**Kick-off: countertop meat band saw**

Small butchers and restaurant kitchens want to portion chilled meat, frozen fish and bone on the worktop, without buying a floor machine. We will build them a countertop meat band saw, 1,000 a year, at a works cost of no more than €750.

**Cutting**
- Work up to 150 mm high, and slices from 10 to 130 mm thick.
- A flat cutting surface of at least 280 mm by 240 mm.
- Customers stock welded blade loops of 1550 x 16 x 0.5 mm, 4 teeth an inch. The saw must take these.
- Blade speed 8 to 12 m/s, kept up against 60 N of drag along the blade. Cutting takes at most two minutes in any ten.

**Place and supply**
- At most 920 mm high, 650 mm wide in use, with everything set to its widest, and 450 mm deep at rest, without the cord.
- At most 40 kg, so that two people can lift it.
- 230 V, 50 Hz, from a 16 A socket.

**Loads**
- Feeding presses the blade back with up to 100 N.
- An operator may lean with 150 N on the table's edge, on the slice stop or on any handle used for feeding. Nothing may bend for good or reach the blade.

**Safety**
- The blade stands within 1 s of a stop command or of opening the machine.
- It doesn't restart by itself after a power cut.
- The last piece goes through without fingers holding the meat.
- The saw will be assessed to EN 12268.

**Cleaning**
- It is washed by hand every day with hot water and detergent, not hosed.
- The blade comes out, and the spaces where meat dust collects open, without tools.
- Surfaces that meat touches comply with EC 1935/2004.

Processes and suppliers are open. Show me the main alternatives with the numbers that decide them.

# The design

**What the blade asks of the drive**

Sixty newtons of drag at 9 m/s is 540 W. The duty is short, so we take a 0.6 kW motor rated S3 25% (2.5 minutes in ten), which leaves only 60 W for the saw's own friction. The other loads are 100 N backwards on the blade and 150 N from a leaning operator.

**One loop length sets the wheels**

The loop is two centre distances plus one wheel circumference. Wheels of 190 mm on 476 mm centres give 2 x 476 + π x 190.5 = 1550.5 mm.

With 160 mm wheels the blade's two runs come 30 mm closer, and the widest slice falls from 151 to 121 mm, under the 130 asked. With 220 mm wheels the centres shrink to 429 mm. The gap between the rims drops from 286 to 209 mm, which leaves about 91 mm of cut under the same guide. So 190 mm it is.

**The motor carries the lower wheel**

A six-pole motor turns at about 900 rpm, which gives π x 0.1905 x 15 = 9.0 m/s with the wheel straight on its shaft. A four-pole motor at 1,400 rpm would give 14 m/s, so it needs a reduction. An in-line gearbox of some 90 mm would make the saw about 460 mm deep. A belt adds a second shaft, bearings and pulleys, all of it extra cost.

The price is blade pull on the motor shaft. At 1,320 N, where the tensioner's spring meets its stop, and 27.5 mm from the start of the keyway, that is 36 Nm, or about 70 MPa in the 19 mm shaft. The motor's supplier must confirm this side load for its bearings.

**A C-shaped casting with a door**

The body holds both wheels and hides the rising run in its column; a door of the same outline shuts it. A welded stainless frame would need long ground seams and machining after welding, so we expect it to cost more.

Body and door have about 2.4 million mm³ of wall, or 6.4 kg in aluminium A356. In iron they would weigh 17 kg and take a 32 kg saw past 40 kg.

Both are gravity die cast: at 1,000 a year the dies pay back in fast, even castings. Side walls are 5 mm, the back wall 6 mm, draft is 2 degrees, and seats carry 1.5 mm for milling. The blade's slots are cast with 3 degrees. Meat touches the column and dust lies inside, so both castings get food-grade epoxy powder inside and out.

**Tension that survives a chip**

At 545 N a run the blade carries about 80 MPa and stretches only 0.6 mm round the whole loop. A plain screw would lose all of it if anything gave by 0.3 mm. So the upper wheel hangs on a slide, drawn up by an M10 screw through a spring.

The spring has 4.5 mm wire, 18 mm mean diameter and 6.25 active coils, so about 115 N/mm. Pressed 9.5 mm, it gives 1,090 N. A spacer inside ends its travel 2 mm further on, at 1,320 N, so an eager hand can't crush it. Even with greasy rims (friction 0.1) the wheels can pass about 170 N to the blade, against 60 N asked.

The slide travels 16 mm, which slackens the loop for removal. The axle's holder tilts on a pin against a screw, to track the blade.

**Backing the blade above and below the cut**

A ball-bearing roller stands 0.3 mm behind the blade above the work, and another 40 mm below the table's top. Acetal jaws hold the sides behind the set teeth. The upper set rides on a 10 mm stainless rod with 85 mm of travel, and a sheet guard rises with it.

The rod wants a straight reamed bore, but the lower chamber lies 265 mm below the head and leaves no room for an ordinary drilling spindle. The bore therefore lies in a separate aluminium block, 37 mm long, screwed into the head.

**Fixed table, moving pusher**

A sliding table would put rails where bone dust falls, and add cost. We fix a 2 mm stainless table on a 6 mm carrier and move the meat instead. A lever under the table ties the two sides of the blade's slit and slides back to let the blade out.

The fence runs 2 mm above the table on a 12 mm rod, in bushes at the ends of an 80 mm bracket. A pin stops it 5 mm from the blade.

The pusher hangs from the door and falls back in front of the teeth when let go. Its shoe passes 5 mm to the right of the blade and carries the last piece 3 to 8 mm past the gullets. There the arm meets a polyurethane buffer 31 mm from the pivot. A push of 150 N on the grip, 251 mm down, puts 150 x 251 / 31 = 1,215 N on it. The arm, a 25 x 15 x 2 mm stainless tube, then bends at about 55 MPa.

**Stopping within a second**

Coasting can't be relied on for 1 s, so the contactor's closed poles send direct current through the motor as it drops out. A 4.7 ohm resistor limits that current. The stop button, the door switch and the motor's thermal cut-out lie in one 24 V holding circuit; a power cut drops it too, and only the start button restores it. The relay that holds it, and the brake's rectifier and timer, belong on the control board and aren't modelled. The door switch is a sealed magnetic one, with no plunger for fat to jam.

Flat on the control panel, the stop button would face left from behind the head, out of the operator's sight. So it looks forwards from a stainless housing, 70 x 50 x 54 mm, welded to that panel left of the column. Its head stands 59 mm behind the door's face, which leaves some 15 mm to the door when that is swung right back. Its wires pass through an opening in the panel, inside the housing, so they need no gland.

**Making and buying**

- Wheels are sand cast in aluminium, with rim and bore turned in one chucking so that they run true.
- Table, base, fence, guard and control box are laser-cut stainless, bent and, but for the guard, welded. Bends have an inner radius of one thickness.
- Rods are turned from round bar; slide and fence bracket are milled from flat bar.
- Small plastic pieces are machined from acetal. Only the tension knob is moulded, round its screw.
- Motor, blade, bearings, contactor, switches, hinges and fasteners are bought.

**Order of assembly**

The body goes on its base and feet. Door switch, motor with cover, and lower wheel follow, then the control box and its cables. Next come slide, spring and knob, and the upper wheel. Scrapers, lower roller, guide rod and table go in before the blade, because they sit behind or around it. Plug, lever, guard, jaws and fence follow, in that order, since the jaws' screw also clamps the guard. The door comes last, with the pusher on it, then its two knobs, and the buffer is set.

**Check against the brief**

- Cut height: met, 168 mm under the lowest nut of the raised guide.
- Slices: met, 5 to 151 mm.
- Flat surface: met, 327 x 272 mm.
- Blade loop: met, 1550.5 mm, with 16 mm of slide travel.
- Speed: met, 9.0 m/s. Drag: to be tested; 600 W / 9.0 m/s = 67 N leaves only 7 N for scrapers, guides and bearings, and if they take more, the motor must be stronger. Duty: to be tested; the motor's 25% exceeds the 20% asked, but doesn't count the heat of braking or of idling between cuts. If it runs too hot, it needs a continuous rating.
- Height: met, 832 mm, or 842 mm with the blade slack. Width: met, 584 mm with the fence fully open; swinging the door right back for cleaning takes about 200 mm more on the left, as the pusher's grip swings with it. Depth: met, 393 mm.
- Mass: met, 32 kg by calculation.
- Supply: met, about 900 W drawn of the 230 x 16 = 3,680 W available.
- 100 N feed and 150 N leaning loads: to be tested. We expect the table's front corner to sink about 1.3 mm.
- Stop within 1 s: to be tested with the motor we buy; the estimate is 0.2 to 0.3 s.
- No restart after a power cut: to be tested with the finished control board, whose relay does the holding.
- Last piece: missed for wide slices, to be tested for thin ones. The shoe carries it past the teeth, but pushes only to the right of the blade, so a wide slice may turn. The pusher needs a second face left of the blade, which comes off for thin slices; its size has to be worked out.
- EN 12268: missed while the open points below stand; the assessment comes once they are settled.
- Daily washing by hand: to be tested; glands, gaskets and the motor's shaft seal are there to keep water out.
- Blade without tools: met, all by knobs and thumb nuts. Chambers: to be tested; two knobs open the door, but the wheels are screwed on, with 14.5 mm behind their rims. Unless a trial shows that this space washes clean, they need a fixing released by hand. The table itself needs a spanner for its two bolts.
- EC 1935/2004: to be tested, from the suppliers' declarations.
- €750: not costed. Direct drive, a fixed table and cast frames are meant to serve it, but must be priced against belt, sliding table and welded frame before release.

Some weak spots are our own trade-offs. The jaws come no lower than 97 mm above the table, because fence and pusher pass under them, so thin work leaves blade bare that only the pusher shields. The guard needs a sliding lower part that reaches down to the work; how it clears the fence, the shoe and the pusher's second face has to be worked out. The buffer sits close to the pivot, because the door ends 36 mm below it. At its stop the spring reaches about 930 MPa, near the wire's limit, and past it nothing limits the pull on blade and motor shaft, so a knob run that far must be turned back. The knob sinks as the spring is pressed, so it needs a catch that blocks tightening at a set depth, before the spring meets its stop; that it always engages within those last 2 mm has to be tested.

**Open points**

The model below doesn't have these yet, and all three hold up its release:
- cover for the bare blade
- limit on blade tension
- push on wide slices

design.py (build123d, millimetres) builds the pieces and their assembly, and ends with product, the parts list, where each made piece names the folder of its shop programs. Its other words: bodies: what moves as one, the first standing still; joins: how the copies of a body hold; joints: a tree, each at 0 in the pose drawn; stops: copies that meet at the end of a range; couples: gears, screws, belts and cables; springs: their two ends; cables: drawn only; order: each copy with the way it comes from, and how far; show: about six seconds of the product at work; carries: the load of its use; yearly: how many are made in a year; spec: the ratings, loads, sizes and flows of such a product. Part 1 of 3:

FILE: design.py
import functools
from math import asin, atan2, cos, degrees, hypot, pi, radians, sin, tan

from build123d import *


# Frame: the door's face lies at y = 0
HALF, BOTTOM, TOP, CROWN, SHOULDER_ANGLE = 138, 63, 782, 88, 30
COLUMN, CHAMBER_TOP, THROAT, HEAD_LOW, THROAT_ANGLE = -55, 312, 537, 577, 15
SEAM, BACK = 18, 79
WALL, BACK_WALL, STOCK = 5, 6, 1.5
DRAFT = 2  # the sides lean from the seam to leave the die
FLOOR = BACK - BACK_WALL
SEAT = HALF - 1.5  # milled seats of hinges and latches
HINGE_SEAT, LATCH_SEAT, SEAT_D = (52, SEAM + 18), (14, 32), 16  # length, end
HINGE_Z, HINGE_L, HINGE_W, HINGE_T, KNUCKLE, HINGE_HOLES = (170, 630), 50, 34, 4, 10, (10, 15)
DOOR_SWING = 180 + 2 * degrees(atan2(KNUCKLE / 2 - HINGE_T, HINGE_W / 2))  # the leaves meet
LATCH_Y, LATCH_Z, LATCH_D, LATCH_H, LATCH_FLUTES = 24, (165, 677), 55, 20, 12
LATCH_X, LATCH_PIN, LATCH_PIN_R, LATCH_TURN, LATCH_SPARE, GROOVE_W, GROOVE_H = SEAT + 2.3, 5, 15, 90, 30, 8, 8
LATCH_DRAW = (GROOVE_W - LATCH_PIN) / 2
LATCH_BORE, LATCH_HEAD, LATCH_SINK = 6.1, 10.5, LATCH_X + LATCH_H - SEAT - 16  # ISO 7379 shoulder screw 6 x 16
# Base
BASE_W, BASE_Y, BASE_TOP, BASE_H, BASE_T = 322, (-63, 270), 60, 27, 3
FEET = [(x, y) for x in (-143, 143) for y in (BASE_Y[0] + 28, BASE_Y[1] - 28)]
PAD_X, PAD_END, BOLT_Y, LUG_W = (-100, 100), 70, (30, 60), 22
# Drive
BLADE_W, BLADE_T, BLADE_TEETH, TOOTH_H, BLADE_BACK = 16, 0.5, 244, 2.5, 55.5
WHEEL_X, MOTOR_Z = 10, 195
WHEEL_D, CENTRES, FLANGE_D, FLANGE_W, RIM_W, RIM_BORE = 190, 476, 193, 3, 16, 172
WEB, WINDOW_D, WINDOW_R = (6.5, 12.5), 42, 57
UPPER_HUB, LOWER_HUB = (54, -2, 34.5), (40, -21.5, 19.5)  # diameter, rear, front
UPPER_GRIP, LOWER_GRIP, HUB_BORE, WASHER_D, WASHER_T = 17, -1, 33, 24, 3
HUB_NOSE = (24, 2)  # bears on the motor shaft's shoulder alone, and keeps the hub off the end shield
BEARING_D, BEARING_BORE, BEARING_W, SPACER, BEARING_Z, CLIP_D, CLIP_W = 40, 17, 12, 3, 3.5, 42.5, 1.85  # 6203 and DIN 472 40 x 1.75
BEARING_END, BEARING_SEAT = BEARING_Z + 2 * BEARING_W + SPACER, BEARING_D - 0.02  # N7, as the outer rings turn
AXLE_Z, BLADE_X, WHEEL_Y = MOTOR_Z + CENTRES, WHEEL_X + (WHEEL_D + BLADE_T) / 2, BLADE_BACK + FLANGE_W
BLADE_Y = BLADE_BACK - BLADE_W / 2
MOTOR_Y, SPIGOT_D, MOTOR_PCD, SHAFT_D, KEY_W, KEY_TOP = 80, 80, 100, 19, 6, 12.3  # flange and shaft of IEC 80 B14
MOTOR_D, MOTOR_L, FIN_H, FAN_D, FAN_END, MOTOR_GLAND = 136, 146, 8, 132, 162, (-98, 55, -28)
COVER_D, COVER_END, COVER_R = 160, 248, 8
COVER_L, COVER_T, COVER_SCREW_Z, VENT_D, VENT_PITCH, VENT_RINGS = 112, 1.5, 10, 8, 11, 5  # the air leaves by its open mouth, along the fins
SCRAPERS, SCRAPER, SCRAPER_PITCH, SCRAPER_SLIT, SCRAPER_HOLE = [(BLADE_X, 260), (2 * WHEEL_X - BLADE_X, 500)], (30, 12, 28), 18, 0.8, 5.5
SCRAPER_ROOT = FLOOR - BLADE_BACK - 2
POST_X, POST_Z, POST, POST_PITCH = 94, 284, (12, 16, 32), 20  # carries the roller that backs the blade under the table
# Tensioner
TIE_Y, KNOB_TOP, KNOB_D, KNOB_H, STEM_D, KNOB_FLUTES = 91, 832, 58, 19, 26, 12
SPRING_SEAT, THRUST_H, KNOB_L, TIE_L, TIE_PITCH, TIE_THREAD = TOP - 20, 9, 52, 130, 1.5, 45  # on a 51100 thrust bearing
SPRING_D, SPRING_WIRE, SPRING_COILS, SPRING_L, SPRING_FREE = 22.5, 4.5, 6.25, 46, 55.5  # 1090 N when the knob's stem has sunk to the crown
SPRING_GIVE = 2  # then a spacer inside the spring ends its travel, so that overtightening can't set it
SLIDE_W, NOSE_W, SLIDE_Z, SLIDE_TRAVEL = 48, 36, (-62, 52), (-9, 7)  # runs in food-grade grease
NOSE_Y, LAND_Y, FORK_Y, SLIDE_BACK, PLAY = 62, 70, 83.5, 101, 0.2
HOLDER, HOLDER_Z, TILT_PIN, TILT_HOLE, TRACKING_Z, AXLE_FIT = 20, (-60, 26), (75, 18), 6.2, -50, 14
AXLE_PIN, TRACKING_SEAT = 4, (14, 2)
RETAINER, RETAINER_HOLES, CHANNEL_Z = (88, 156, 4), (74, 128), (AXLE_Z - 84, SPRING_SEAT - 5.5)
HOUSING, SPRING_SEAT_Y = SLIDE_BACK + 5.5, BACK - 2
RETAINER_Z = AXLE_Z + (sum(SLIDE_Z) + sum(SLIDE_TRAVEL)) / 2
# Blade guide
ROD_X, ROD_Y, ROD_D, GUIDE_Z, CLAMP_Z = 120, 53, 10, 506, 609
ROD_L, GUIDE_TRAVEL, FLAT, CLAMP_STUD, ROD_PIN = 178, (-75, 10), 1.5, 30, 2.5  # the raised rod reaches the head's shoulder
ROD_BLOCK, ROD_BLOCK_Z, ROD_SCREW_Z, ROD_CHANNEL = (16, 50), (HEAD_LOW + 2, CLAMP_Z + 7), (588, 599), 3  # bar, ends, screws, and the depth of its seat
BRACKET_X, BRACKET_Y, BRACKET_H, BRACKET_T, BLOCK_H, SUPPORT_BACK = (111, 131), (36, 69), 24, 2, 20, 72
GUARD_X, GUARD_Y, GUARD_T, GUARD_FOOT, GUARD_H = (98, 110), 52, 1.5, (9, 4), 154  # its top runs into the head
BLOCK_X, BLOCK_Y, THUMB_X, PEG_SCREW_X = (73, 123), (21.5, BRACKET_Y[0] - GUARD_T, 55), 117, 87
PEG_D, PEG_L, PEG_Y, JAW_GAP, ROLLER_Y = 8, 30, 49, 0.35, BLADE_BACK + 8.3
JAW_SET, TOOTH_ROOM, BUSH_D, INSERT_D, INSERT_L = 0.5, 1.5, 8, 6, 9
SLOT_DRAFT, SLOTS = 3, [((BLADE_X - 7, BLADE_X + 5), CHAMBER_TOP, 60), ((GUARD_X[0] - 2, BLADE_X + 4), HEAD_LOW, 60),
                        ((GUARD_X[0] - 2, ROD_X), HEAD_LOW, GUARD_Y + 1)]  # cast: two for the blade, and one whose end backs the guard
# Table and fence
TABLE_X, TABLE_Y, TABLE_Z, TABLE_T, TABLE_LIP, LIP_ANGLE, PLUG_D, SLIT = (-53, 274), (-104, 168), 324, 2, 19, 25, 38, 3
CARRIER = [(-48, -60), (-28, -60), (-28, 66), (74, 66), (74, -72), (136, -72), (136, -14), (222, -76), (236, -58),
           (146, 14), (146, 64), (236, 120), (224, 140), (140, 96), (-48, 96)]  # a back and four fingers
CARRIER_T, CARRIER_SLIT, PLUG_FIT, PLUG_FLAT, EAR_X, EAR_Z, EAR_LOW = 6, 14, 30, 12, (-35, 123), 298, 288  # a pad and an ear each side of the blade
CARRIER_Z = TABLE_Z - TABLE_T - CARRIER_T
PLUG_RELIEF = (2, 1.5)  # wide, high: clears the 1.2 mm bead that seals the plug's recess
LEVER, LEVER_L, LEVER_W, LEVER_T, LEVER_SLIDE = (157, -88), 69, 22, 3, 34
FENCE_X, FENCE_Y, FENCE_H, FENCE_T, FENCE_LIP, FENCE_ANGLE = 14, (-12, 168), 81.5, 2, 10, 30
FENCE_GAP = 2  # over the welded table, which is straightened to 0.5
BAR_Y, BAR_Z, BAR_D, BAR_L, FENCE_TRAVEL = 100, 366, 12, 262, (-60, 86)
BAR_CLAMP_X, BAR_BLOCK, BAR_BLOCK_Z, BAR_SCREWS, BAR_BUSH, DUCT = -95, (80, 40), (-27, 18), (48, -18), 14, (36, 10)
BAR_PIN, BAR_PIN_X = 4, -14  # lies across the rod's flat
RIB_H, RIB_T, RIB_INSET = 30, 6, 8
# Pusher
PIVOT, PUSHER_ANGLE = (116, -24, 613), 22
PUSHER_IN, PUSHER_LIMIT = -5, -8  # the arm meets its buffer, and the sleeve that backs the buffer up
ARM_W, ARM_D, ARM_L, ARM_TAIL, ARM_MITRE = 25, 15, 283, 16, 40
ARM_T, ARM_R, ARM_WINDOW = 2, 3, 10.5  # a closed tube bears the grip's twist and the buffer's blow
PLATE_Z, PLATE_REACH, PLATE_LIP, PLATE_T, RIVET_Z, GRIP_Z, GRIP_D, GRIP_L = (-282, -209), 41, 19, 1.5, -217, -251, 22, 98
SHOE_W, SHOE_H, SHOE_REACH, SHOE_LEAD, SHOE_SCREWS, SHOE_THREAD = 18, 60, 50, 3, [(16, -245), (30, -239)], (12, 14)
FORK_W, FORK_Z, FORK_REACH, FORK_T = 35, (-25, 11), 32, 3
FORK_SCREWS, FORK_PIN, FORK_PIN_Z, SLEEVE_D, SLEEVE_BORE = (13, 3), 4, (7, -17), 8, 5.2  # two pins keep the fork from turning on the door
PIVOT_HOLE, PIVOT_PLAY, PIVOT_WASHER_T = 8, 0.03, 1.9  # reamed in line in the arm and in the fork
BUFFER_Z, BUFFER_D, BUFFER_PAD, BUFFER_PLATE, BUFFER_STUD = -31, 20, 6, 2, 15  # as far from the pivot as the door reaches
BUFFER_LUG, BUFFER_STAND, BUFFER_THREAD = 14, 13, (13, 15)  # its face stands clear of the door, and its thread sets the stroke's end
STOP_BOLT = Vector(0, (ARM_D + SLEEVE_D) / 2, -ARM_TAIL).rotate(Axis.X, -PUSHER_LIMIT)
FORK_BOLTS = [p - Vector(FORK_W / 2, 0, 0) for p in (Vector(), STOP_BOLT)]
PUSHER_OUT = PUSHER_LIMIT + 2 * degrees(atan2(ARM_TAIL, (ARM_D + SLEEVE_D) / 2))  # the tail meets the same sleeve, so the arm always falls back
# Controls: a welded box behind the head, with its buttons at the column's left edge
BOX_AT, BOX, BOX_T, BOX_RIM, BOX_MOUTH = (-61, BACK + 70, 644), (140, 184, 78), 2, (174, 210, 3), (130, 174)
PANEL_GAP, FOAM_W, FOAM_T, PANEL_SCREWS = 3.5, 10, 5, [(x, y) for x in (-81, 81) for y in (-88, 0, 88)]
BOX_STUDS, GLAND_X, GLAND_DEPTH = [(-118, 570), (-118, 690), (-78, 630)], (24, -2, 50), 55  # glands: cord, motor, door switch
SEAL_T, SEAL_SQUEEZE, CABLE_D, LEAD_D = 1, 0.2, 8.5, 5
CORE_D = 2.9  # mains and earth cores of 1.5 mm2, over their insulation
EARTH_X, EARTH_DEPTH, BOX_EARTH, PANEL_EARTH, BODY_EARTH = (-28, -4, 20), 35, (30, 14), (-36, -50), (-72, 470)
BUTTONS = {"lamp": (46, 62), "start": (46, 21)}
STOP_BOX, STOP_AT, STOP_RISE, STOP_MOUTH = (70, 50, 54), (15, -46), 32, (52, 42)  # the stop's housing on the panel: it looks forwards, behind the open door
MODULE, MODULE_AT, MODULE_PINS = (52.4, 27.2, 24), (12.8, 24.6), [(-10, 35), (-10, 14.2), (35, 14.2), (35, 22.2)]
BOARD, BOARD_Y, BOARD_HOLES, BOARD_RISE = (120, 90, 1.6), -42, (110, 80), 8
BOARD_Z, FUSE_AT, FUSE_PITCH = BOX_T + 1 + BOARD_RISE, (-31.75, 27), 22.5
TERMINALS = {"mains": (-53, 27, -10), "power": (-53, -9, -10),
             **{name: (53, 26.5 - 11.5 * k, 5.08) for k, name in enumerate(("lamp", "door", "heat", "stop", "start", "coil"))}}
CONTACTOR_AT, CONTACTOR, CONTACTOR_HOLES = (-16, 42), (58, 45, 57), [(-25, 17.5), (25, -17.5)]
RESISTOR_AT, RESISTOR, RESISTOR_L = (44, 46), (14.2, 49, 15), 72  # the brake's resistor, size HS50
RESISTOR_FOOT, RESISTOR_HOLES, RESISTOR_STUD = (7.5, 9, 2.5), [(-10.7, -19.85), (10.7, 19.85)], 8
SWITCH, SWITCH_D, SWITCH_L, SWITCH_GAP, MAGNET_H, MAGNET_THREAD = (108, 105), 18, 60, 3, 8, (9, 12)  # coded door switch, far from the hinges
CLIPS, CLIP_REACH = [(-118, 200, 0), (0, 95, 90)], 10.5  # x, z and turn of the clips on its lead
CLEAT, CLEAT_PITCH, CLEAT_GAP, CLEAT_SQUEEZE = (54, 14, 12), 42, 3, 0.5  # one above and one below the fence bracket
RUNS = {"motor": (9, CABLE_D), "cord": (-1.5, CABLE_D), "door": (-10.5, LEAD_D)}  # each cable's place across the bracket's duct, and its size

UP, DOWN = (Align.CENTER, Align.CENTER, Align.MIN), (Align.CENTER, Align.CENTER, Align.MAX)
X, Y, Z = Vector(1, 0, 0), Vector(0, 1, 0), Vector(0, 0, 1)
CUT = Mode.SUBTRACT


def at(point, way=Z, x_dir=None):
    """The place at a point whose z looks that way."""
    return Location(Plane(point, x_dir or (Y if abs(way.X) > 0.9 else X), way))


def front(y):
    """The plane at depth y, with x and z as the operator sees them."""
    return Plane.XZ.offset(-y)


def block(xs, ys, zs, mode=Mode.ADD):
    with Locations((sum(xs) / 2, sum(ys) / 2, sum(zs) / 2)):
        Box(*(abs(b - a) for a, b in (xs, ys, zs)), mode=mode)


def rect(xs, ys, mode=Mode.ADD):
    with Locations((sum(xs) / 2, sum(ys) / 2)):
        Rectangle(abs(xs[1] - xs[0]), abs(ys[1] - ys[0]), mode=mode)


def drill(points, way, d, depth):
    with Locations(*[at(p, way) for p in points]):
        Cylinder(d / 2, depth, align=UP, mode=CUT)


def tap_blind(points, way, d, pitch, depth, drilled):
    drill(points, way, d, depth)
    drill(points, way, d - pitch, drilled)


def around(middle, size):
    return middle - size / 2, middle + size / 2


def grid(dx, dy, x=0, y=0):
    return [(u, v) for u in around(x, dx) for v in around(y, dy)]


def ring_of(d, count, start=45, x=0, y=0):
    return [(x + d / 2 * cos(a), y + d / 2 * sin(a)) for a in (radians(start + 360 * k / count) for k in range(count))]


def turned(*profile):
    """A piece of this outline of (radius, z)."""
    with BuildPart() as piece:
        with BuildSketch(Plane.XZ):
            Polygon(*profile, align=None)
        revolve(axis=Axis.Z)
    return piece.part


def bend(edge, out, toward, width, t, angle=90):
    """Bends a sheet's edge, inner radius t; edge is its middle on the inner face. Gives the plane of the leg, y along it."""
    axis, along = Axis(Vector(edge) + toward * t, out.cross(toward)), toward.cross(out)
    revolve(Face.make_rect(width, t, Plane(Vector(edge) - toward * t / 2, along, out)), axis, angle)
    inward = toward * cos(radians(angle)) - out * sin(radians(angle))
    return Plane(axis.position - inward * t, along, -inward)


def leg(plane, width, length, t, corner=1):
    with BuildSketch(plane) as outline:
        rect(around(0, width), (0, length))
        if corner:
            fillet(outline.vertices().group_by(Axis.Y)[-1], corner)
    extrude(outline.sketch, t, dir=plane.z_dir)


def tray(w, d, h, t):
    """A tray with its floor on z = 0; the walls across x close the corners."""
    with BuildPart() as pan:
        Box(w - 4 * t, d - 4 * t, t, align=UP)
        for s in (-1, 1):
            leg(bend((0, s * (d / 2 - 2 * t), t), s * Y, Z, w - 4 * t, t), w, h - 2 * t, t)
            leg(bend((s * (w / 2 - 2 * t), 0, t), s * X, Z, d - 4 * t, t), d - 2 * t - 0.8, h - 2 * t, t)
    return pan.part


# ---------------------------------------------------------------- frame
SHOULDER, CHIN = TOP - (HALF - CROWN) / tan(radians(SHOULDER_ANGLE)), COLUMN + (HEAD_LOW - THROAT) / tan(radians(THROAT_ANGLE))
FRAME = {(-HALF, BOTTOM): 10, (HALF, BOTTOM): 10, (HALF, CHAMBER_TOP): 4, (COLUMN, CHAMBER_TOP): 3, (COLUMN, THROAT): 3, (CHIN, HEAD_LOW): 30,
         (HALF, HEAD_LOW): 4, (HALF, SHOULDER): 50, (CROWN, TOP): 30, (-CROWN, TOP): 30, (-HALF, SHOULDER): 50}  # corners and their radii


def frame_outline():
    with BuildSketch() as sharp:
        Polygon(*FRAME, align=None)
    room = offset(sharp.sketch, -WALL, kind=Kind.INTERSECTION, mode=Mode.PRIVATE)
    faces = []
    for face, radii in ((sharp.sketch.face(), FRAME.values()), (room.face(), [max(r - WALL, 5) for r in FRAME.values()])):
        for corner, radius in zip(FRAME, radii):
            face = face.fillet_2d(radius, [face.vertices().sort_by_distance(corner)[0]])
        faces.append(face)
    return faces


def lug(xs, zs, y0, y1, taper=DRAFT, radius=4, tip=0):
    """A drafted lug that stands on depth y0 and reaches y1, where tip rounds it."""
    with BuildSketch(front(y0)) as outline:
        with Locations((sum(xs) / 2, sum(zs) / 2)):
            RectangleRounded(abs(xs[1] - xs[0]), abs(zs[1] - zs[0]), radius)
    piece = extrude(outline.sketch, abs(y1 - y0), dir=Y * (1 if y1 > y0 else -1), taper=taper, mode=Mode.PRIVATE)
    return piece.solid().fillet(tip, piece.faces().sort_by(Axis.Y)[-1].edges()) if tip else piece


def blend(piece, mode=Mode.ADD):
    """Joins a lug to a casting, or takes it from the hollow, with a fillet at its root."""
    add(piece, mode=mode)
    fillet([e for e in edges(Select.NEW) if abs(abs(e.center().Y - SEAM) - STOCK) > 0.01], 2)


def shell(rim, far, wall):
    """The drafted outside and the room of a casting that is open at depth rim."""
    outer, room = (front(rim) * face for face in frame_outline())
    way, end = (Y, -1) if far > rim else (-Y, 0)
    outer = extrude(outer, abs(far - rim), dir=way, taper=DRAFT, mode=Mode.PRIVATE)
    room = extrude(room, abs(far - rim) - wall, dir=way, taper=DRAFT, mode=Mode.PRIVATE)
    return [s.solid().fillet(r, s.faces().sort_by(Axis.Y)[end].edges()) for s, r in ((outer, 2.5), (room, 3))]


def seat(side, z, length, end):
    """The milled seat of a hinge or latch in a side wall."""
    with BuildSketch(front(0)) as cut:
        with Locations((side * (SEAT + SEAT_D / 2), z)):
            SlotCenterToCenter(length, SEAT_D, rotation=90)
    extrude(cut.sketch, end, dir=Y, mode=CUT)


def hinge_holes(side):
    return [(-SEAT, SEAM + side * HINGE_HOLES[0], z + s * HINGE_HOLES[1]) for z in HINGE_Z for s in (-1, 1)]


MOTOR_HOLES, EAR_HOLES = ring_of(MOTOR_PCD, 4, 45, WHEEL_X, MOTOR_Z), [(x, EAR_Z) for x in EAR_X]
RETAINER_SCREWS = grid(*RETAINER_HOLES, WHEEL_X, RETAINER_Z)
SCRAPER_SCREWS = [(u, z) for x, z in SCRAPERS for u in around(x, SCRAPER_PITCH)]
POST_HOLES = [(POST_X, z) for z in around(POST_Z, POST_PITCH)]
ROD_HOLES, ROD_SEAT = [(ROD_X, z) for z in ROD_SCREW_Z], around(ROD_X, ROD_BLOCK[0] + PLAY)
CLIP_HOLES = [(x + CLIP_REACH * cos(radians(a)), z - CLIP_REACH * sin(radians(a))) for x, z, a in CLIPS]
BAR_HOLES = [(x, BAR_Z + BAR_SCREWS[1]) for x in around(BAR_CLAMP_X, BAR_SCREWS[0])]
CLEAT_Z = (BAR_Z + BAR_BLOCK_Z[1] + CLEAT_GAP + CLEAT[2] / 2, BAR_Z + BAR_BLOCK_Z[0] - CLEAT_GAP - CLEAT[2] / 2)
CLEAT_HOLES = [(x, z) for z in CLEAT_Z for x in around(BAR_CLAMP_X, CLEAT_PITCH)]
BASE_BOLTS = [(x, y) for x in PAD_X for y in BOLT_Y]


def slot_cores():
    """The tongues of the die that leave the slots."""
    return [lug(xs, around(z, 30), SEAM - STOCK - 1, end, SLOT_DRAFT, tip=1.5) for xs, z, end in SLOTS]

@functools.cache
def body_casting():
    """The casting's outside alone, and the casting."""
    rim = SEAM - STOCK
    outer, room = shell(rim, BACK, BACK_WALL)
    with BuildPart() as hollow:  # lugs and pads inside
        add(room)
        blend(lug(around(WHEEL_X, RETAINER[0] + 3), around(RETAINER_Z, RETAINER[1] + 3), BACK, LAND_Y - STOCK, 5, 6), CUT)
        for x in PAD_X:
            blend(lug(around(x, LUG_W), (BOTTOM, BASE_TOP + 17), BACK, rim - 1), CUT)
        for xs in (around(EAR_X[0], LUG_W), (EAR_X[1] - LUG_W / 2, HALF + 2)):
            blend(lug(xs, (EAR_LOW + 1, CHAMBER_TOP + 2), BACK, BACK - 25), CUT)
        for z in HINGE_Z:
            blend(lug((-HALF, 11.5 - HALF), around(z, HINGE_L - 4), BACK, rim - 1), CUT)
        for z in LATCH_Z:
            blend(lug((HALF - 12.5, HALF), around(z, 18), BACK, rim - 1), CUT)
        blend(lug((ROD_SEAT[0] - WALL, HALF), (HEAD_LOW - 5, ROD_BLOCK_Z[1] + 2), BACK, LAND_Y - ROD_CHANNEL), CUT)
    with BuildPart() as solid:
        add(outer)
        for x in PAD_X:
            add(lug(around(x, LUG_W + 4), (BASE_TOP - STOCK - 2, BOTTOM + 5), rim, PAD_END))
        for x in EAR_X:
            add(lug(around(x, LUG_W), (CHAMBER_TOP - 5, CARRIER_Z + STOCK + 2), rim, PAD_END))
        # the tension slide's housing behind the head
        blend(lug(around(WHEEL_X, SLIDE_W + 13), (CHANNEL_Z[0] - 6, SPRING_SEAT + 2.4), FLOOR, HOUSING, radius=10, tip=3))
        with Locations(at((WHEEL_X, BACK, MOTOR_Z), Y)):
            Cone(66, 60.5, MOTOR_Y + STOCK - BACK, align=UP)
    with BuildPart() as casting:
        add(solid.part)
        add(hollow.part, mode=CUT)
        add(lug(around(WHEEL_X, SLIDE_W - 3), (CHANNEL_Z[0] + STOCK, CHANNEL_Z[1] - STOCK), LAND_Y - 3, SLIDE_BACK - STOCK, radius=8, tip=3), mode=CUT)
        with Locations(at((WHEEL_X, FLOOR - 1, MOTOR_Z), Y)):
            Cone(SPIGOT_D / 2 - 2, SPIGOT_D / 2 - 2.5, 12, align=UP, mode=CUT)
        add(slot_cores(), mode=CUT)
    return solid.part, casting.part


def make_body():
    with BuildPart() as body:
        add(body_casting()[1])
        block(around(0, 300), (0, SEAM), (0, 800), CUT)
        block(around(0, 300), (0, BACK), (0, BASE_TOP), CUT)
        for x in EAR_X:
            block(around(x, LUG_W + 2), (0, BACK), (CARRIER_Z, TABLE_Z), CUT)
        for z in HINGE_Z:
            seat(-1, z, *HINGE_SEAT)
        for z in LATCH_Z:
            seat(1, z, *LATCH_SEAT)
        block(ROD_SEAT, (0, LAND_Y), (HEAD_LOW - 1, ROD_BLOCK_Z[1] + 3), CUT)  # the rod block's channel
        # land, channel and spring seat of the tensioner
        block(around(WHEEL_X, RETAINER[0] + 8), (LAND_Y - 3, LAND_Y), around(RETAINER_Z, RETAINER[1] + 8), CUT)
        add(lug(around(WHEEL_X, SLIDE_W + 2 * PLAY), CHANNEL_Z, LAND_Y - 3, SLIDE_BACK + PLAY, 0, SEAT_D / 2), mode=CUT)
        add(lug(around(WHEEL_X, 70 + SEAT_D), (SPRING_SEAT, TOP + SEAT_D), SPRING_SEAT_Y, 120, 0, SEAT_D / 2), mode=CUT)
        drill([(WHEEL_X, TIE_Y, SPRING_SEAT)], -Z, 10.5, 10)
        # motor seat: spigot and screws of an IEC 80 B14 flange
        block(around(WHEEL_X, 140), (MOTOR_Y, MOTOR_Y + 5), around(MOTOR_Z, 140), CUT)
        for holes, d in (([(WHEEL_X, MOTOR_Z)], SPIGOT_D), (MOTOR_HOLES, 6.6), (CLIP_HOLES + CLEAT_HOLES + SCRAPER_SCREWS, 4), (RETAINER_SCREWS, 5),
                         (POST_HOLES, 5.5), (ROD_HOLES, 5.8), ([(ROD_X, CLAMP_Z)], 7), (BOX_STUDS, 8), ([SWITCH], SWITCH_D + 0.5), ([BODY_EARTH, *BAR_HOLES], 6)):
            drill([(x, MOTOR_Y, z) for x, z in holes], -Y, d, 11)
        drill([(x, y, BASE_TOP) for x, y in BASE_BOLTS], Z, 8, 18)
        tap_blind([(x, BACK, z) for x, z in EAR_HOLES], -Y, 8, 1.25, 16, 20)
        drill(hinge_holes(1), X, 4, 11)
        drill([(SEAT, LATCH_Y, z) for z in LATCH_Z], -X, 5, 11)
    return body.part


@functools.cache
def door_casting():
    rim = SEAM + STOCK
    outer, room = shell(rim, 0, WALL)
    with BuildPart() as hollow:  # lugs, and bosses for the switch's magnet and the pusher's buffer
        add(room)
        for z in HINGE_Z:
            blend(lug((-HALF, 10 - HALF), around(z, HINGE_L - 4), 0, rim + 1), CUT)
        for z in LATCH_Z:
            blend(lug((HALF - 12, HALF), around(z, 14), 0, rim + 1), CUT)
        blend(lug(*(around(v, 14) for v in SWITCH), 0, rim + 1), CUT)
        blend(lug(around(PIVOT[0], BUFFER_LUG), (HEAD_LOW, HEAD_LOW + BUFFER_LUG), 0, rim + 1), CUT)
    with BuildPart() as casting:
        add(outer)
        add(hollow.part, mode=CUT)
    return outer, casting.part


LATCH_PINS = [(HALF, LATCH_Y - LATCH_PIN_R, z) for z in LATCH_Z]
FORK_HOLES = [(x, 0, PIVOT[2] + FORK_SCREWS[1]) for x in around(PIVOT[0], FORK_SCREWS[0])]
FORK_PINS = [(PIVOT[0], 0, PIVOT[2] + z) for z in FORK_PIN_Z]
BUFFER = Pos(PIVOT) * Rot(-PUSHER_IN, 0, 0) * at((0, ARM_D / 2, BUFFER_Z), Y)  # its face lies flat on the arm's back
BUFFER_HOLE, BUFFER_WAY = (BUFFER * Pos(0, 0, BUFFER_STAND)).position, Plane(BUFFER).z_dir
MAGNET_HOLE = (SWITCH[0], SEAM, SWITCH[1])


def make_door():
    with BuildPart() as door:
        add(door_casting()[1])
        block(around(0, 300), (SEAM, 30), (0, 800), CUT)
        for z in HINGE_Z:
            seat(-1, z, *HINGE_SEAT)
        drill(hinge_holes(-1), X, 4, 11)
        drill(LATCH_PINS, -X, LATCH_PIN, 14)
        drill(FORK_HOLES, Y, 5.5, WALL + 1)
        drill(FORK_PINS, Y, FORK_PIN, WALL + 1)
        tap_blind([BUFFER_HOLE], BUFFER_WAY, 6, 1, *BUFFER_THREAD)
        tap_blind([MAGNET_HOLE], -Y, 4, 0.7, *MAGNET_THREAD)
    return door.part


def fluted(d, flutes, depth, radius):
    with BuildSketch() as outline:
        Circle(d / 2)
        with PolarLocations(d / 2 - depth + radius, flutes, 180 / flutes):
            Circle(radius, mode=CUT)
    return outline.sketch


def latch_groove():
    """The middle of the knob's groove: a spiral that wedges the door's pin, with turn to spare, and its way out to the rim."""
    spiral = [Vector(LATCH_PIN_R - LATCH_DRAW * (1 - a / LATCH_TURN), 0).rotate(Axis.Z, 180 + a) for a in (-LATCH_SPARE, 0, LATCH_TURN)]
    return spiral, spiral[2].normalized() * (LATCH_D / 2 + GROOVE_W)


def latch_outline():
    return fluted(LATCH_D, LATCH_FLUTES, 1.8, 6)


def make_door_knob():
    spiral, mouth = latch_groove()
    with BuildPart() as knob:
        extrude(latch_outline(), LATCH_H)
        with BuildSketch():
            SlotArc(Edge.make_three_point_arc(*spiral), GROOVE_W)
            SlotArc(Edge.make_line(spiral[2], mouth), GROOVE_W)
        extrude(amount=GROOVE_H, mode=CUT)
        with Locations((0, 0, LATCH_H)):
            CounterBoreHole(LATCH_BORE / 2, LATCH_HEAD / 2, LATCH_SINK)
    return knob.part


def make_base():
    with BuildPart() as base:  # lies upside down
        add(tray(BASE_W, BASE_Y[1] - BASE_Y[0], BASE_H, BASE_T))
        drill([(x, y - sum(BASE_Y) / 2, 0) for x, y in BASE_BOLTS], Z, 9, BASE_T)
    return base.part


# ---------------------------------------------------------------- drive
@functools.cache
def wheel_casting(hub):
    d, rear, face = hub
    mid, width, lean = sum(WEB) / 2, FLANGE_W + RIM_W - 3, tan(radians(2))
    rim, bore, boss = FLANGE_D / 2 + 2, RIM_BORE / 2, d / 2 + STOCK + 1.2
    drafted = lambda r, z, way=-1: (r + way * lean * abs(z - mid), z)
    with BuildPart() as casting:
        with BuildSketch(Plane.XZ) as section:
            Polygon((0, rear - STOCK), drafted(boss, rear - STOCK), (boss, WEB[0]), (bore, WEB[0]), drafted(bore, -STOCK, 1), drafted(rim, -STOCK), (rim, mid),
                    drafted(rim, width + STOCK), drafted(bore, width + STOCK, 1), (bore, WEB[1]), (boss, WEB[1]), drafted(boss, face + STOCK), (0, face + STOCK), align=None)
            fillet([v for v in section.vertices() if min(abs(v.Y - z) for z in WEB) < 0.01], 3)
        revolve(axis=Axis.Z)
        with PolarLocations(WINDOW_R, 4, 45):
            add(turned((0, 0), drafted(WINDOW_D / 2, 0, 1), (WINDOW_D / 2, mid), drafted(WINDOW_D / 2, RIM_W, 1), (0, RIM_W)), mode=CUT)
    return casting.part


def wheel(hub, *grip):
    """The casting with its rim and faces turned, and a true grip on one end of the hub."""
    d, rear, face = hub
    with BuildPart() as disc:
        add(wheel_casting(hub))
        add(turned((0, rear), (40, rear), (40, 0), (FLANGE_D / 2, 0), (FLANGE_D / 2, FLANGE_W), (WHEEL_D / 2, FLANGE_W),
                   (WHEEL_D / 2, RIM_W), (40, RIM_W), (40, face), (0, face)), mode=Mode.INTERSECT)
        add(turned((d / 2, grip[0]), (40, grip[0]), (40, grip[1]), (d / 2, grip[1])), mode=CUT)
    return disc.part


def make_lower_wheel():
    with BuildPart() as disc:
        add(wheel(LOWER_HUB, LOWER_HUB[1], LOWER_GRIP))
        with Locations((0, 0, LOWER_HUB[1])):
            add(sleeve(LOWER_HUB[0] + 2, *HUB_NOSE), mode=CUT)
        Cylinder(SHAFT_D / 2, 60, mode=CUT)  # IEC 80 shaft, DIN 6885 key
        block((0, KEY_TOP), around(0, KEY_W), around(0, 60), CUT)
    return disc.part


def make_upper_wheel():
    r, clip = BEARING_SEAT / 2, BEARING_Z - CLIP_W
    with BuildPart() as disc:
        add(wheel(UPPER_HUB, UPPER_GRIP, UPPER_HUB[2]))
        add(turned((0, -5), (r, -5), (r, clip), (CLIP_D / 2, clip), (CLIP_D / 2, BEARING_Z), (r, BEARING_Z), (r, BEARING_END),
                   (HUB_BORE / 2, BEARING_END), (HUB_BORE / 2, 40), (0, 40)), mode=CUT)
    return disc.part


def make_end_washer():
    with BuildPart() as washer:
        Cylinder(WASHER_D / 2, WASHER_T, align=UP)
        Hole(3.3)
    return washer.part


AXLE_COLLAR, AXLE_END = NOSE_Y - WHEEL_Y + BEARING_Z, NOSE_Y - WHEEL_Y + BEARING_END - 0.3
AXLE_THREAD, AXLE_CROSS = (15, 19), (-HOLDER / 2, 0, -HOLDER / 2)
AXLE = [(AXLE_FIT / 2 - 0.5, 1 - HOLDER), (AXLE_FIT / 2 - 0.02, 2 - HOLDER), (AXLE_FIT / 2 - 0.02, 0), (11.5, 0),
        (11.5, AXLE_COLLAR), (BEARING_BORE / 2, AXLE_COLLAR), (BEARING_BORE / 2, AXLE_END - 0.5), (BEARING_BORE / 2 - 0.5, AXLE_END)]


def make_axle():
    with BuildPart() as axle:  # seats for two 6203 bearings
        add(turned((0, AXLE[0][1]), *AXLE, (0, AXLE_END)))
        tap_blind([(0, 0, AXLE_END)], -Z, 6, 1, *AXLE_THREAD)
        drill([AXLE_CROSS], X, AXLE_PIN, HOLDER)
    return axle.part


def make_holder():
    with BuildPart() as holder:  # tilts on its pin to track the blade
        block(around(0, HOLDER), (NOSE_Y, NOSE_Y + HOLDER), HOLDER_Z)
        drill([(0, NOSE_Y, 0)], Y, AXLE_FIT, HOLDER)
        drill([(-HOLDER / 2, NOSE_Y + HOLDER / 2, 0)], X, AXLE_PIN, HOLDER)
        drill([(0, NOSE_Y, TRACKING_Z)], Y, 6, HOLDER)
        drill([(-HOLDER / 2, *TILT_PIN)], X, TILT_HOLE, HOLDER)
    return holder.part


def make_slide():
    with BuildPart() as slide:
        block(around(0, SLIDE_W), (LAND_Y + PLAY, SLIDE_BACK), SLIDE_Z)
        block(around(0, NOSE_W), (NOSE_Y, SLIDE_BACK), SLIDE_Z)
        block(around(0, HOLDER + PLAY), (NOSE_Y, FORK_Y), SLIDE_Z, CUT)
        drill([(0, FORK_Y, TRACKING_Z)], Y, *TRACKING_SEAT)
        drill([(-SLIDE_W / 2, *TILT_PIN)], X, 6, SLIDE_W)
        tap_blind([(0, TIE_Y, SLIDE_Z[1])], -Z, 10, TIE_PITCH, TIE_THREAD, TIE_THREAD + 3 * TIE_PITCH)
    return slide.part


def make_retainer():
    with BuildPart() as plate:  # the ends of its window stop the slide
        with BuildSketch():
            RectangleRounded(*RETAINER[:2], 6)
            Rectangle(NOSE_W + 0.8, SLIDE_Z[1] - SLIDE_Z[0] + SLIDE_TRAVEL[1] - SLIDE_TRAVEL[0], mode=CUT)
            with Locations(*grid(*RETAINER_HOLES)):
                Circle(2.75, mode=CUT)
        extrude(amount=RETAINER[2])
    return plate.part


KNOB_PARTING, KNOB_SEAT = KNOB_L - KNOB_H / 2, SPRING_SEAT + THRUST_H + SPRING_L + 2 - KNOB_TOP + KNOB_L
IN_KNOB = Pos(0, 0, KNOB_SEAT + 2.5)


def knob_outside():
    with BuildPart() as head:
        extrude(fluted(KNOB_D, KNOB_FLUTES, 1.8, 6), KNOB_H / 2, taper=1)
        with BuildSketch(Plane.XZ) as section:
            rect((0, KNOB_D / 2 + 0.5), (0, KNOB_H / 2))
            fillet(section.vertices().sort_by_distance((KNOB_D, KNOB_H))[0], 4.5)
        revolve(axis=Axis.Z, mode=Mode.INTERSECT)
        mirror(about=Plane.XY)
    return head.part.moved(Pos(0, 0, KNOB_PARTING))


def make_tension_screw():
    return IN_KNOB * screw("hex", 10, TIE_L)


def make_tension_knob():
    under, roof = KNOB_L - KNOB_H, KNOB_L - 3.5
    with BuildPart() as knob:
        add(knob_outside())
        with Locations((0, 0, under)):  # cored from below
            Cone(KNOB_D / 2 - 4, KNOB_D / 2 - 4.4, roof - under, align=UP, mode=CUT)
        Cone(STEM_D / 2, STEM_D / 2 + 0.5, roof, align=UP)
        Cone(SPRING_D / 2 + 0.6, SPRING_D / 2 + 0.25, KNOB_SEAT, align=UP, mode=CUT)  # houses the spring
        fillet([e for e in knob.edges() if abs(e.center().Z - roof) < 0.01], 1)
        add(make_tension_screw(), mode=CUT)
    return knob.part


def make_tension_spring():
    return sleeve(SPRING_D, SPRING_D - 2 * SPRING_WIRE, SPRING_L)


COVER_BOSS_Z = MOTOR_Y - COVER_END + COVER_L - COVER_SCREW_Z
COVER_VENTS = [p for k in range(VENT_RINGS + 1) for p in ring_of(2 * k * VENT_PITCH, max(6 * k, 1), 0)]
COVER_SCREWS = [(Vector(x, y, COVER_SCREW_Z), Vector(x, y).normalized()) for x, y in ring_of(COVER_D, 3, 90)]


def cover_section(inset):
    """A face of the cover, from its closed end to the mouth."""
    r, end = COVER_D / 2 - inset, COVER_L - inset
    with BuildLine() as line:
        FilletPolyline((0, end), (r, end), (r, 0), radius=COVER_R - inset)
    return line.wire()


def make_motor_cover():
    with BuildPart() as cover:
        with BuildSketch(Plane.XZ):
            for inset, mode in ((0, Mode.ADD), (COVER_T, CUT)):
                with BuildLine():
                    add(cover_section(inset))
                    Polyline((COVER_D / 2 - inset, 0), (0, 0), (0, COVER_L - inset))
                make_face(mode=mode)
        revolve(axis=Axis.Z)
        drill([(*p, COVER_L) for p in COVER_VENTS], -Z, VENT_D, 2)
        with Locations(*[at(p, -out, Z) for p, out in COVER_SCREWS]):
            Cylinder(2.25, 3, align=UP, mode=CUT)
    return cover.part


def make_roller_post():
    with BuildPart() as post:
        block(around(0, POST[0]), (-POST[1], 0), around(0, POST[2]))
        drill([(0, 0, z) for z in around(0, POST_PITCH)], -Y, 5, POST[1])
        drill([(POST[0] / 2, ROLLER_Y - FLOOR, 0)], -X, 5, POST[0])
    return post.part


def make_scraper():
    with BuildPart() as scraper:  # wide holes let its slit be set to the blade
        Box(*SCRAPER, align=UP)
        block(around(0, SCRAPER_SLIT), around(0, 20), (SCRAPER_ROOT, 40), CUT)
        drill([(x, 0, 0) for x in around(0, SCRAPER_PITCH)], Z, SCRAPER_HOLE, SCRAPER[2])
    return scraper.part


# ---------------------------------------------------------------- blade guide: built about the rod's axis, in its place in x and y
ROD_FLAT = [CLAMP_Z - GUIDE_Z - BRACKET_H / 2 - d for d in (GUIDE_TRAVEL[1] + 3, GUIDE_TRAVEL[0] - 3)]
ROD_STUD, ROD_R, ROD_PIN_Z = BRACKET_H + 6, ROD_D / 2 - 0.04, ROD_L - 3
ROD = [(2.3, -ROD_STUD), (3, 0.7 - ROD_STUD), (3, 0), (ROD_R, 0)]


def make_guide_rod():
    with BuildPart() as rod:
        add(turned((0, -ROD_STUD), *ROD, (ROD_R, ROD_L - 0.5), (ROD_R - 0.5, ROD_L), (0, ROD_L)))
        block(around(0, ROD_D), (ROD_D / 2 - FLAT, ROD_D), ROD_FLAT, CUT)  # its ends stop the guide
        drill([(0, -ROD_D / 2, ROD_PIN_Z)], Y, ROD_PIN, ROD_D)  # a pin keeps the rod in with the knob undone
    return rod.part

def make_rod_block():
    with BuildPart() as bearing:  # guides and clamps the rod, and shuts its channel in the head's underside
        block(around(0, ROD_BLOCK[0]), (LAND_Y - ROD_BLOCK[1], LAND_Y), ROD_BLOCK_Z)
        drill([(0, ROD_Y, ROD_BLOCK_Z[0])], Z, ROD_D, ROD_BLOCK_Z[1] - ROD_BLOCK_Z[0])
        drill([(0, LAND_Y, CLAMP_Z)], -Y, 6, LAND_Y - ROD_Y)
        drill([(0, LAND_Y, z) for z in ROD_SCREW_Z], -Y, 5, LAND_Y - ROD_Y)
    return bearing.part


def make_guide_bracket():
    t, w, x = BRACKET_T, BRACKET_X[1] - BRACKET_X[0], sum(BRACKET_X) / 2
    with BuildPart() as bracket:
        block(BRACKET_X, (BRACKET_Y[0], BRACKET_Y[0] + t), around(0, BRACKET_H - 4 * t))
        for s in (-1, 1):
            leg(bend((x, BRACKET_Y[0] + t, s * (BRACKET_H / 2 - 2 * t)), s * Z, Y, w, t), w, BRACKET_Y[1] - BRACKET_Y[0] - 2 * t, t, 0)
        drill([(ROD_X, ROD_Y, -BRACKET_H / 2)], Z, 6.2, BRACKET_H)
        drill([(THUMB_X, BRACKET_Y[0], 0)], Y, 5.5, t)
    return bracket.part


SUPPORT_SECTION = [(BRACKET_Y[0] + BRACKET_T + dy, z) for dy, z in ((0, -8), (2, -10), (SUPPORT_BACK - BRACKET_Y[0] - BRACKET_T, -10),
                                                                  (SUPPORT_BACK - BRACKET_Y[0] - BRACKET_T, 10), (2, 10), (0, 8))]


INSERTS = [((THUMB_X, BRACKET_Y[0] + BRACKET_T, 0), -Y), ((BRACKET_X[0], ROLLER_Y, 0), -X)]


def make_support_block():
    with BuildPart() as support:
        with BuildSketch(Plane.YZ.offset(BRACKET_X[0])):
            Polygon(*SUPPORT_SECTION, align=None)
        extrude(amount=BRACKET_X[1] - BRACKET_X[0])
        drill([(ROD_X, ROD_Y, -BLOCK_H / 2)], Z, BUSH_D + 0.1, BLOCK_H)  # a steel bush and two brass inserts take the screws' pull
        for point, out in INSERTS:
            drill([point], -out, INSERT_D, INSERT_L + 0.5)
    return support.part


def guide_block_outline():
    jaw, side = BLADE_X + JAW_GAP, BRACKET_X[0] - JAW_SET
    with BuildSketch() as outline:
        rect(BLOCK_X, BLOCK_Y[:2])
        rect((BLOCK_X[0], side), BLOCK_Y[1:])
        with Locations((side + 2.5, BLOCK_Y[1] + 1)):
            Circle(2.6, mode=CUT)
        with Locations((jaw - 3, BLOCK_Y[2])):  # the blade's gap
            SlotOverall(2 * (BLOCK_Y[2] - BLOCK_Y[1] - 1), 6, rotation=90, mode=CUT)
        with Locations((jaw + TOOTH_ROOM - 3.5, BLADE_BACK - BLADE_W + 1)):  # the jaw bears only behind the set teeth
            Circle(3.5, mode=CUT)
        fillet(outline.vertices().group_by(Axis.Y)[0], 2)
    return outline.sketch


def make_guide_block():
    with BuildPart() as jaw:
        extrude(guide_block_outline(), BLOCK_H / 2, both=True)
        drill([(THUMB_X, BLOCK_Y[0], 0)], Y, 5 + 2 * JAW_SET, BLOCK_Y[1] - BLOCK_Y[0])  # lets the jaw be set to the blade
        drill([(BLOCK_X[0], PEG_Y, 0)], X, PEG_D + 0.1, BLADE_X - BLOCK_X[0] - 3)
        drill([(PEG_SCREW_X, BLOCK_Y[0], 0)], Y, 4, PEG_Y - BLOCK_Y[0])
    return jaw.part


def make_side_peg():
    return sleeve(PEG_D, 0, PEG_L)  # is pushed in as the jaws wear


def make_guard():
    t, low, inner = GUARD_T, BLOCK_H / 2, BRACKET_Y[0]
    with BuildPart() as guard:
        with BuildSketch(front(inner)):
            rect((GUARD_X[0], GUARD_X[1] - 2 * t), (low, GUARD_H))
            rect((GUARD_X[0], BLOCK_X[1]), (low, low + 8))
            rect((GUARD_X[0] - GUARD_FOOT[0], GUARD_X[0]), (low, low + GUARD_FOOT[1]))
            rect((BRACKET_X[0], BLOCK_X[1]), (-low, low))
            with Locations((THUMB_X, 0)):
                Circle(2.75, mode=CUT)
        extrude(amount=t)
        tall = GUARD_H - low - 10
        leg(bend((GUARD_X[1] - 2 * t, inner, GUARD_H - tall / 2), X, Y, tall, t), tall, GUARD_Y - inner - t, t, 3)
    return guard.part


# ---------------------------------------------------------------- table and fence
def make_table():
    w, x = TABLE_X[1] - TABLE_X[0], sum(TABLE_X) / 2
    with BuildPart() as table:
        block(TABLE_X, TABLE_Y, (-TABLE_T, 0))
        for y, out in zip(TABLE_Y, (-Y, Y)):
            leg(bend((x, y, -TABLE_T), out, -Z, w, TABLE_T, LIP_ANGLE), w, TABLE_LIP, TABLE_T, 4)
        drill([(BLADE_X, BLADE_Y, 0)], -Z, PLUG_D + 0.3, TABLE_T)
        block(around(BLADE_X, SLIT), (TABLE_Y[0] - 30, BLADE_Y), (-20, 0), CUT)  # lets the blade out
    return table.part


def make_carrier():
    with BuildPart() as carrier:  # stiffens the table
        with BuildSketch() as outline:
            Polygon(*CARRIER, align=None)
            fillet(outline.vertices(), 8)
            rect(around(BLADE_X, CARRIER_SLIT), (TABLE_Y[0], BLADE_Y), CUT)
            with BuildSketch(mode=Mode.PRIVATE) as hole:
                Circle(PLUG_FIT / 2)
                rect((PLUG_FLAT + 0.15, PLUG_D), around(0, PLUG_D), CUT)
            add(Pos(BLADE_X, BLADE_Y) * hole.sketch, mode=CUT)
        extrude(amount=CARRIER_T)
    return carrier.part


def make_table_ear():
    with BuildPart() as ear:  # is bolted to the back wall from outside
        with BuildSketch() as outline:
            rect(around(0, LUG_W - 2), (EAR_LOW - EAR_Z, CARRIER_Z - EAR_Z))
            fillet(outline.vertices().group_by(Axis.Y)[0], 6)
            Circle(4.25, mode=CUT)
        extrude(amount=CARRIER_T)
    return ear.part


PLUG_R = PLUG_FIT / 2 - 0.15
PLUG = [(PLUG_R - 0.5, -TABLE_T - CARRIER_T), (PLUG_R, 0.5 - TABLE_T - CARRIER_T), (PLUG_R, -TABLE_T),
        (PLUG_D / 2 - PLUG_RELIEF[0], -TABLE_T), (PLUG_D / 2, PLUG_RELIEF[1] - TABLE_T), (PLUG_D / 2, 0)]
PLUG_SLOT = (2, BLADE_W / 2 + 2)


def make_table_plug():
    with BuildPart() as plug:
        add(turned((0, PLUG[0][1]), *PLUG, (0, 0)))
        with BuildSketch():
            with Locations((0, -PLUG_D / 2)):
                SlotOverall(PLUG_D + 2 * PLUG_SLOT[1], PLUG_SLOT[0], rotation=90)
        extrude(amount=PLUG[0][1], mode=CUT)
        block((PLUG_FLAT, PLUG_D), around(0, PLUG_D), (PLUG[0][1], -TABLE_T), CUT)  # keeps the slot in line
    return plug.part


def make_stop_lever():
    with BuildPart() as lever:  # ties both sides of the table's slit, and slides back to let the blade out
        with BuildSketch():
            for start, end, width, mode in ((-LEVER_L, 0, LEVER_W, Mode.ADD), (-LEVER_SLIDE, 0, 8, CUT), (-LEVER_L - LEVER_W, -LEVER_L, 7, CUT)):
                with Locations(((start + end) / 2, 0)):
                    SlotCenterToCenter(end - start, width, mode=mode)
        extrude(amount=LEVER_T)
    return lever.part


def make_fence():
    t, (y0, y1), nose = FENCE_T, FENCE_Y, 65.5
    with BuildPart() as fence:
        with BuildSketch(Plane.YZ):
            Polygon((y0, 0), (y1, 0), (y1, FENCE_H), (y0 + 10, FENCE_H), (y0, nose), align=None)
        extrude(amount=-t)
        for plane, width in ((bend((-t, (y0 + 10 + y1) / 2, FENCE_H), Z, -X, y1 - y0 - 10, t, FENCE_ANGLE), y1 - y0 - 10),
                             (bend((-t, y0, nose / 2), -Y, -X, nose, t, FENCE_ANGLE), nose)):
            leg(plane, width, FENCE_LIP, t, 3)
    return fence.part


def make_fence_rib():
    with BuildPart() as rib:  # stiffens the fence from behind and takes its rod
        with BuildSketch() as outline:
            rect((FENCE_Y[0] + RIB_INSET - BAR_Y, FENCE_Y[1] - RIB_INSET - BAR_Y), around(0, RIB_H))
            fillet(outline.vertices(), 6)
            Circle(BAR_D / 2 + 0.1, mode=CUT)
        extrude(amount=RIB_T)
    return rib.part


BAR_R, BAR_PIN_Y = BAR_D / 2, BAR_D / 2 - FLAT + BAR_PIN / 2 + 0.1
BAR_FLAT = [BAR_CLAMP_X - FENCE_X + FENCE_T - d for d in (FENCE_TRAVEL[1] - BAR_PIN_X + (BAR_PIN**2 / 4 - (BAR_PIN_Y - BAR_R)**2)**0.5, FENCE_TRAVEL[0] - 5)]


def make_fence_rod():
    with BuildPart() as rod:
        with Locations(at((0, 0, 0), -X)):
            Cylinder(BAR_R, BAR_L, align=UP)
        chamfer(rod.edges().sort_by(Axis.X)[0], 1)
        block(BAR_FLAT, (BAR_R - FLAT, BAR_D), around(0, BAR_D), CUT)  # its far end meets the bracket's pin before the fence meets the blade
    return rod.part


def make_fence_bracket():
    (w, d), rod = BAR_BLOCK, BAR_Y - BACK
    with BuildPart() as bracket:  # comes off its two studs with the fence, to the rear
        block(around(0, w), (0, d), BAR_BLOCK_Z)
        block(around(0, DUCT[0]), (0, DUCT[1]), BAR_BLOCK_Z, CUT)  # bridges the cables
        drill([(-w / 2, rod, 0)], X, BAR_BUSH, w)
        drill([(0, rod, 0)], Y, 6, d)
        drill([(BAR_PIN_X, rod + BAR_PIN_Y, BAR_BLOCK_Z[1])], -Z, BAR_PIN, BAR_BLOCK_Z[1] - BAR_BLOCK_Z[0])
        drill([(x, 0, BAR_SCREWS[1]) for x in around(0, BAR_SCREWS[0])], Y, 6.4, d)
    return bracket.part


def cleat_outline():
    with BuildSketch() as outline:
        rect(around(0, CLEAT[0]), (0, CLEAT[1]))
        fillet(outline.vertices().group_by(Axis.Y)[-1], 2)
        for x, d in RUNS.values():
            with Locations((x, 0)):
                SlotOverall(2 * (d - CLEAT_SQUEEZE), d, rotation=90, mode=CUT)
    return outline.sketch


def make_cable_cleat():
    with BuildPart() as cleat:  # presses the cables to the column, in line with the duct, when the bracket is off too
        extrude(cleat_outline(), CLEAT[2] / 2, both=True)
        drill([(x, 0, 0) for x in around(0, CLEAT_PITCH)], Y, 4.5, CLEAT[1])
    return cleat.part


# ---------------------------------------------------------------- pusher: built about its pivot
def fork_blank():
    t, face, (low, high) = FORK_T, -PIVOT[1], FORK_Z
    with BuildPart() as fork:
        block(around(0, FORK_W - 4 * t), (face - t, face), FORK_Z)
        for s in (-1, 1):
            leg(bend((s * (FORK_W / 2 - 2 * t), face - t, (low + high) / 2), s * X, -Y, high - low, t), high - low, FORK_REACH - 2 * t, t, 3)
    return fork.part


def make_pusher_fork():
    with BuildPart() as fork:
        add(fork_blank())
        drill(FORK_BOLTS[:1], X, PIVOT_HOLE, FORK_W)
        drill(FORK_BOLTS[1:], X, SLEEVE_BORE, FORK_W)
        drill([Vector(p) - PIVOT for p in FORK_HOLES], -Y, 5.5, FORK_T)
        drill([Vector(p) - PIVOT for p in FORK_PINS], -Y, FORK_PIN, FORK_T)
    return fork.part


def make_pivot_sleeve():
    with BuildPart() as pivot:  # passes through both cheeks of the fork, so that it can't slip
        Cylinder((PIVOT_HOLE - PIVOT_PLAY) / 2, FORK_W, align=UP)
        Hole(SLEEVE_BORE / 2)
    return pivot.part


ARM_HOLES = [(-1, 0, PIVOT_HOLE, ARM_W), (-1, GRIP_Z, ARM_WINDOW, 3), (1, GRIP_Z, 6.6, 3), (1, RIVET_Z, 4.1, 3)]  # side, height, diameter, depth


def make_pusher_arm():
    with BuildPart() as arm:
        with BuildSketch(Plane.XY.offset(ARM_TAIL + 1)):
            RectangleRounded(ARM_W, ARM_D, ARM_R)
            RectangleRounded(ARM_W - 2 * ARM_T, ARM_D - 2 * ARM_T, ARM_R - ARM_T, mode=CUT)
        extrude(amount=-ARM_L - ARM_TAIL - 1)
        split(bisect_by=Plane((0, ARM_D / 2, ARM_TAIL), X, Z.rotate(Axis.X, ARM_MITRE)), keep=Keep.BOTTOM)
        for side, z, d, depth in ARM_HOLES:
            drill([(side * ARM_W / 2, 0, z)], -side * X, d, depth)
    return arm.part


def make_pusher_plate():
    t, tall = PLATE_T, PLATE_Z[1] - PLATE_Z[0]
    with BuildPart() as plate:
        block((0, t), (-ARM_D / 2, PLATE_REACH - 2 * t), PLATE_Z)
        leg(bend((t, PLATE_REACH - 2 * t, sum(PLATE_Z) / 2), Y, X, tall, t), tall, PLATE_LIP - 2 * t, t, 10)
        drill([(0, 0, GRIP_Z)], X, 6.6, t)
        drill([(0, 0, RIVET_Z)], X, 4.1, t)
        drill([(0, *p) for p in SHOE_SCREWS], X, 4.5, t)
    return plate.part


SHOE_X, SHOE_Y, SHOE_Z = (ARM_W / 2 - SHOE_W, ARM_W / 2), (ARM_D / 2, SHOE_REACH), (PLATE_Z[0], PLATE_Z[0] + SHOE_H)
SHOE_SECTION = [(SHOE_X[0], SHOE_Y[0]), (SHOE_X[1], SHOE_Y[0]), (SHOE_X[1], SHOE_REACH), (SHOE_X[0] + SHOE_LEAD, SHOE_REACH), (SHOE_X[0], SHOE_REACH - SHOE_LEAD)]
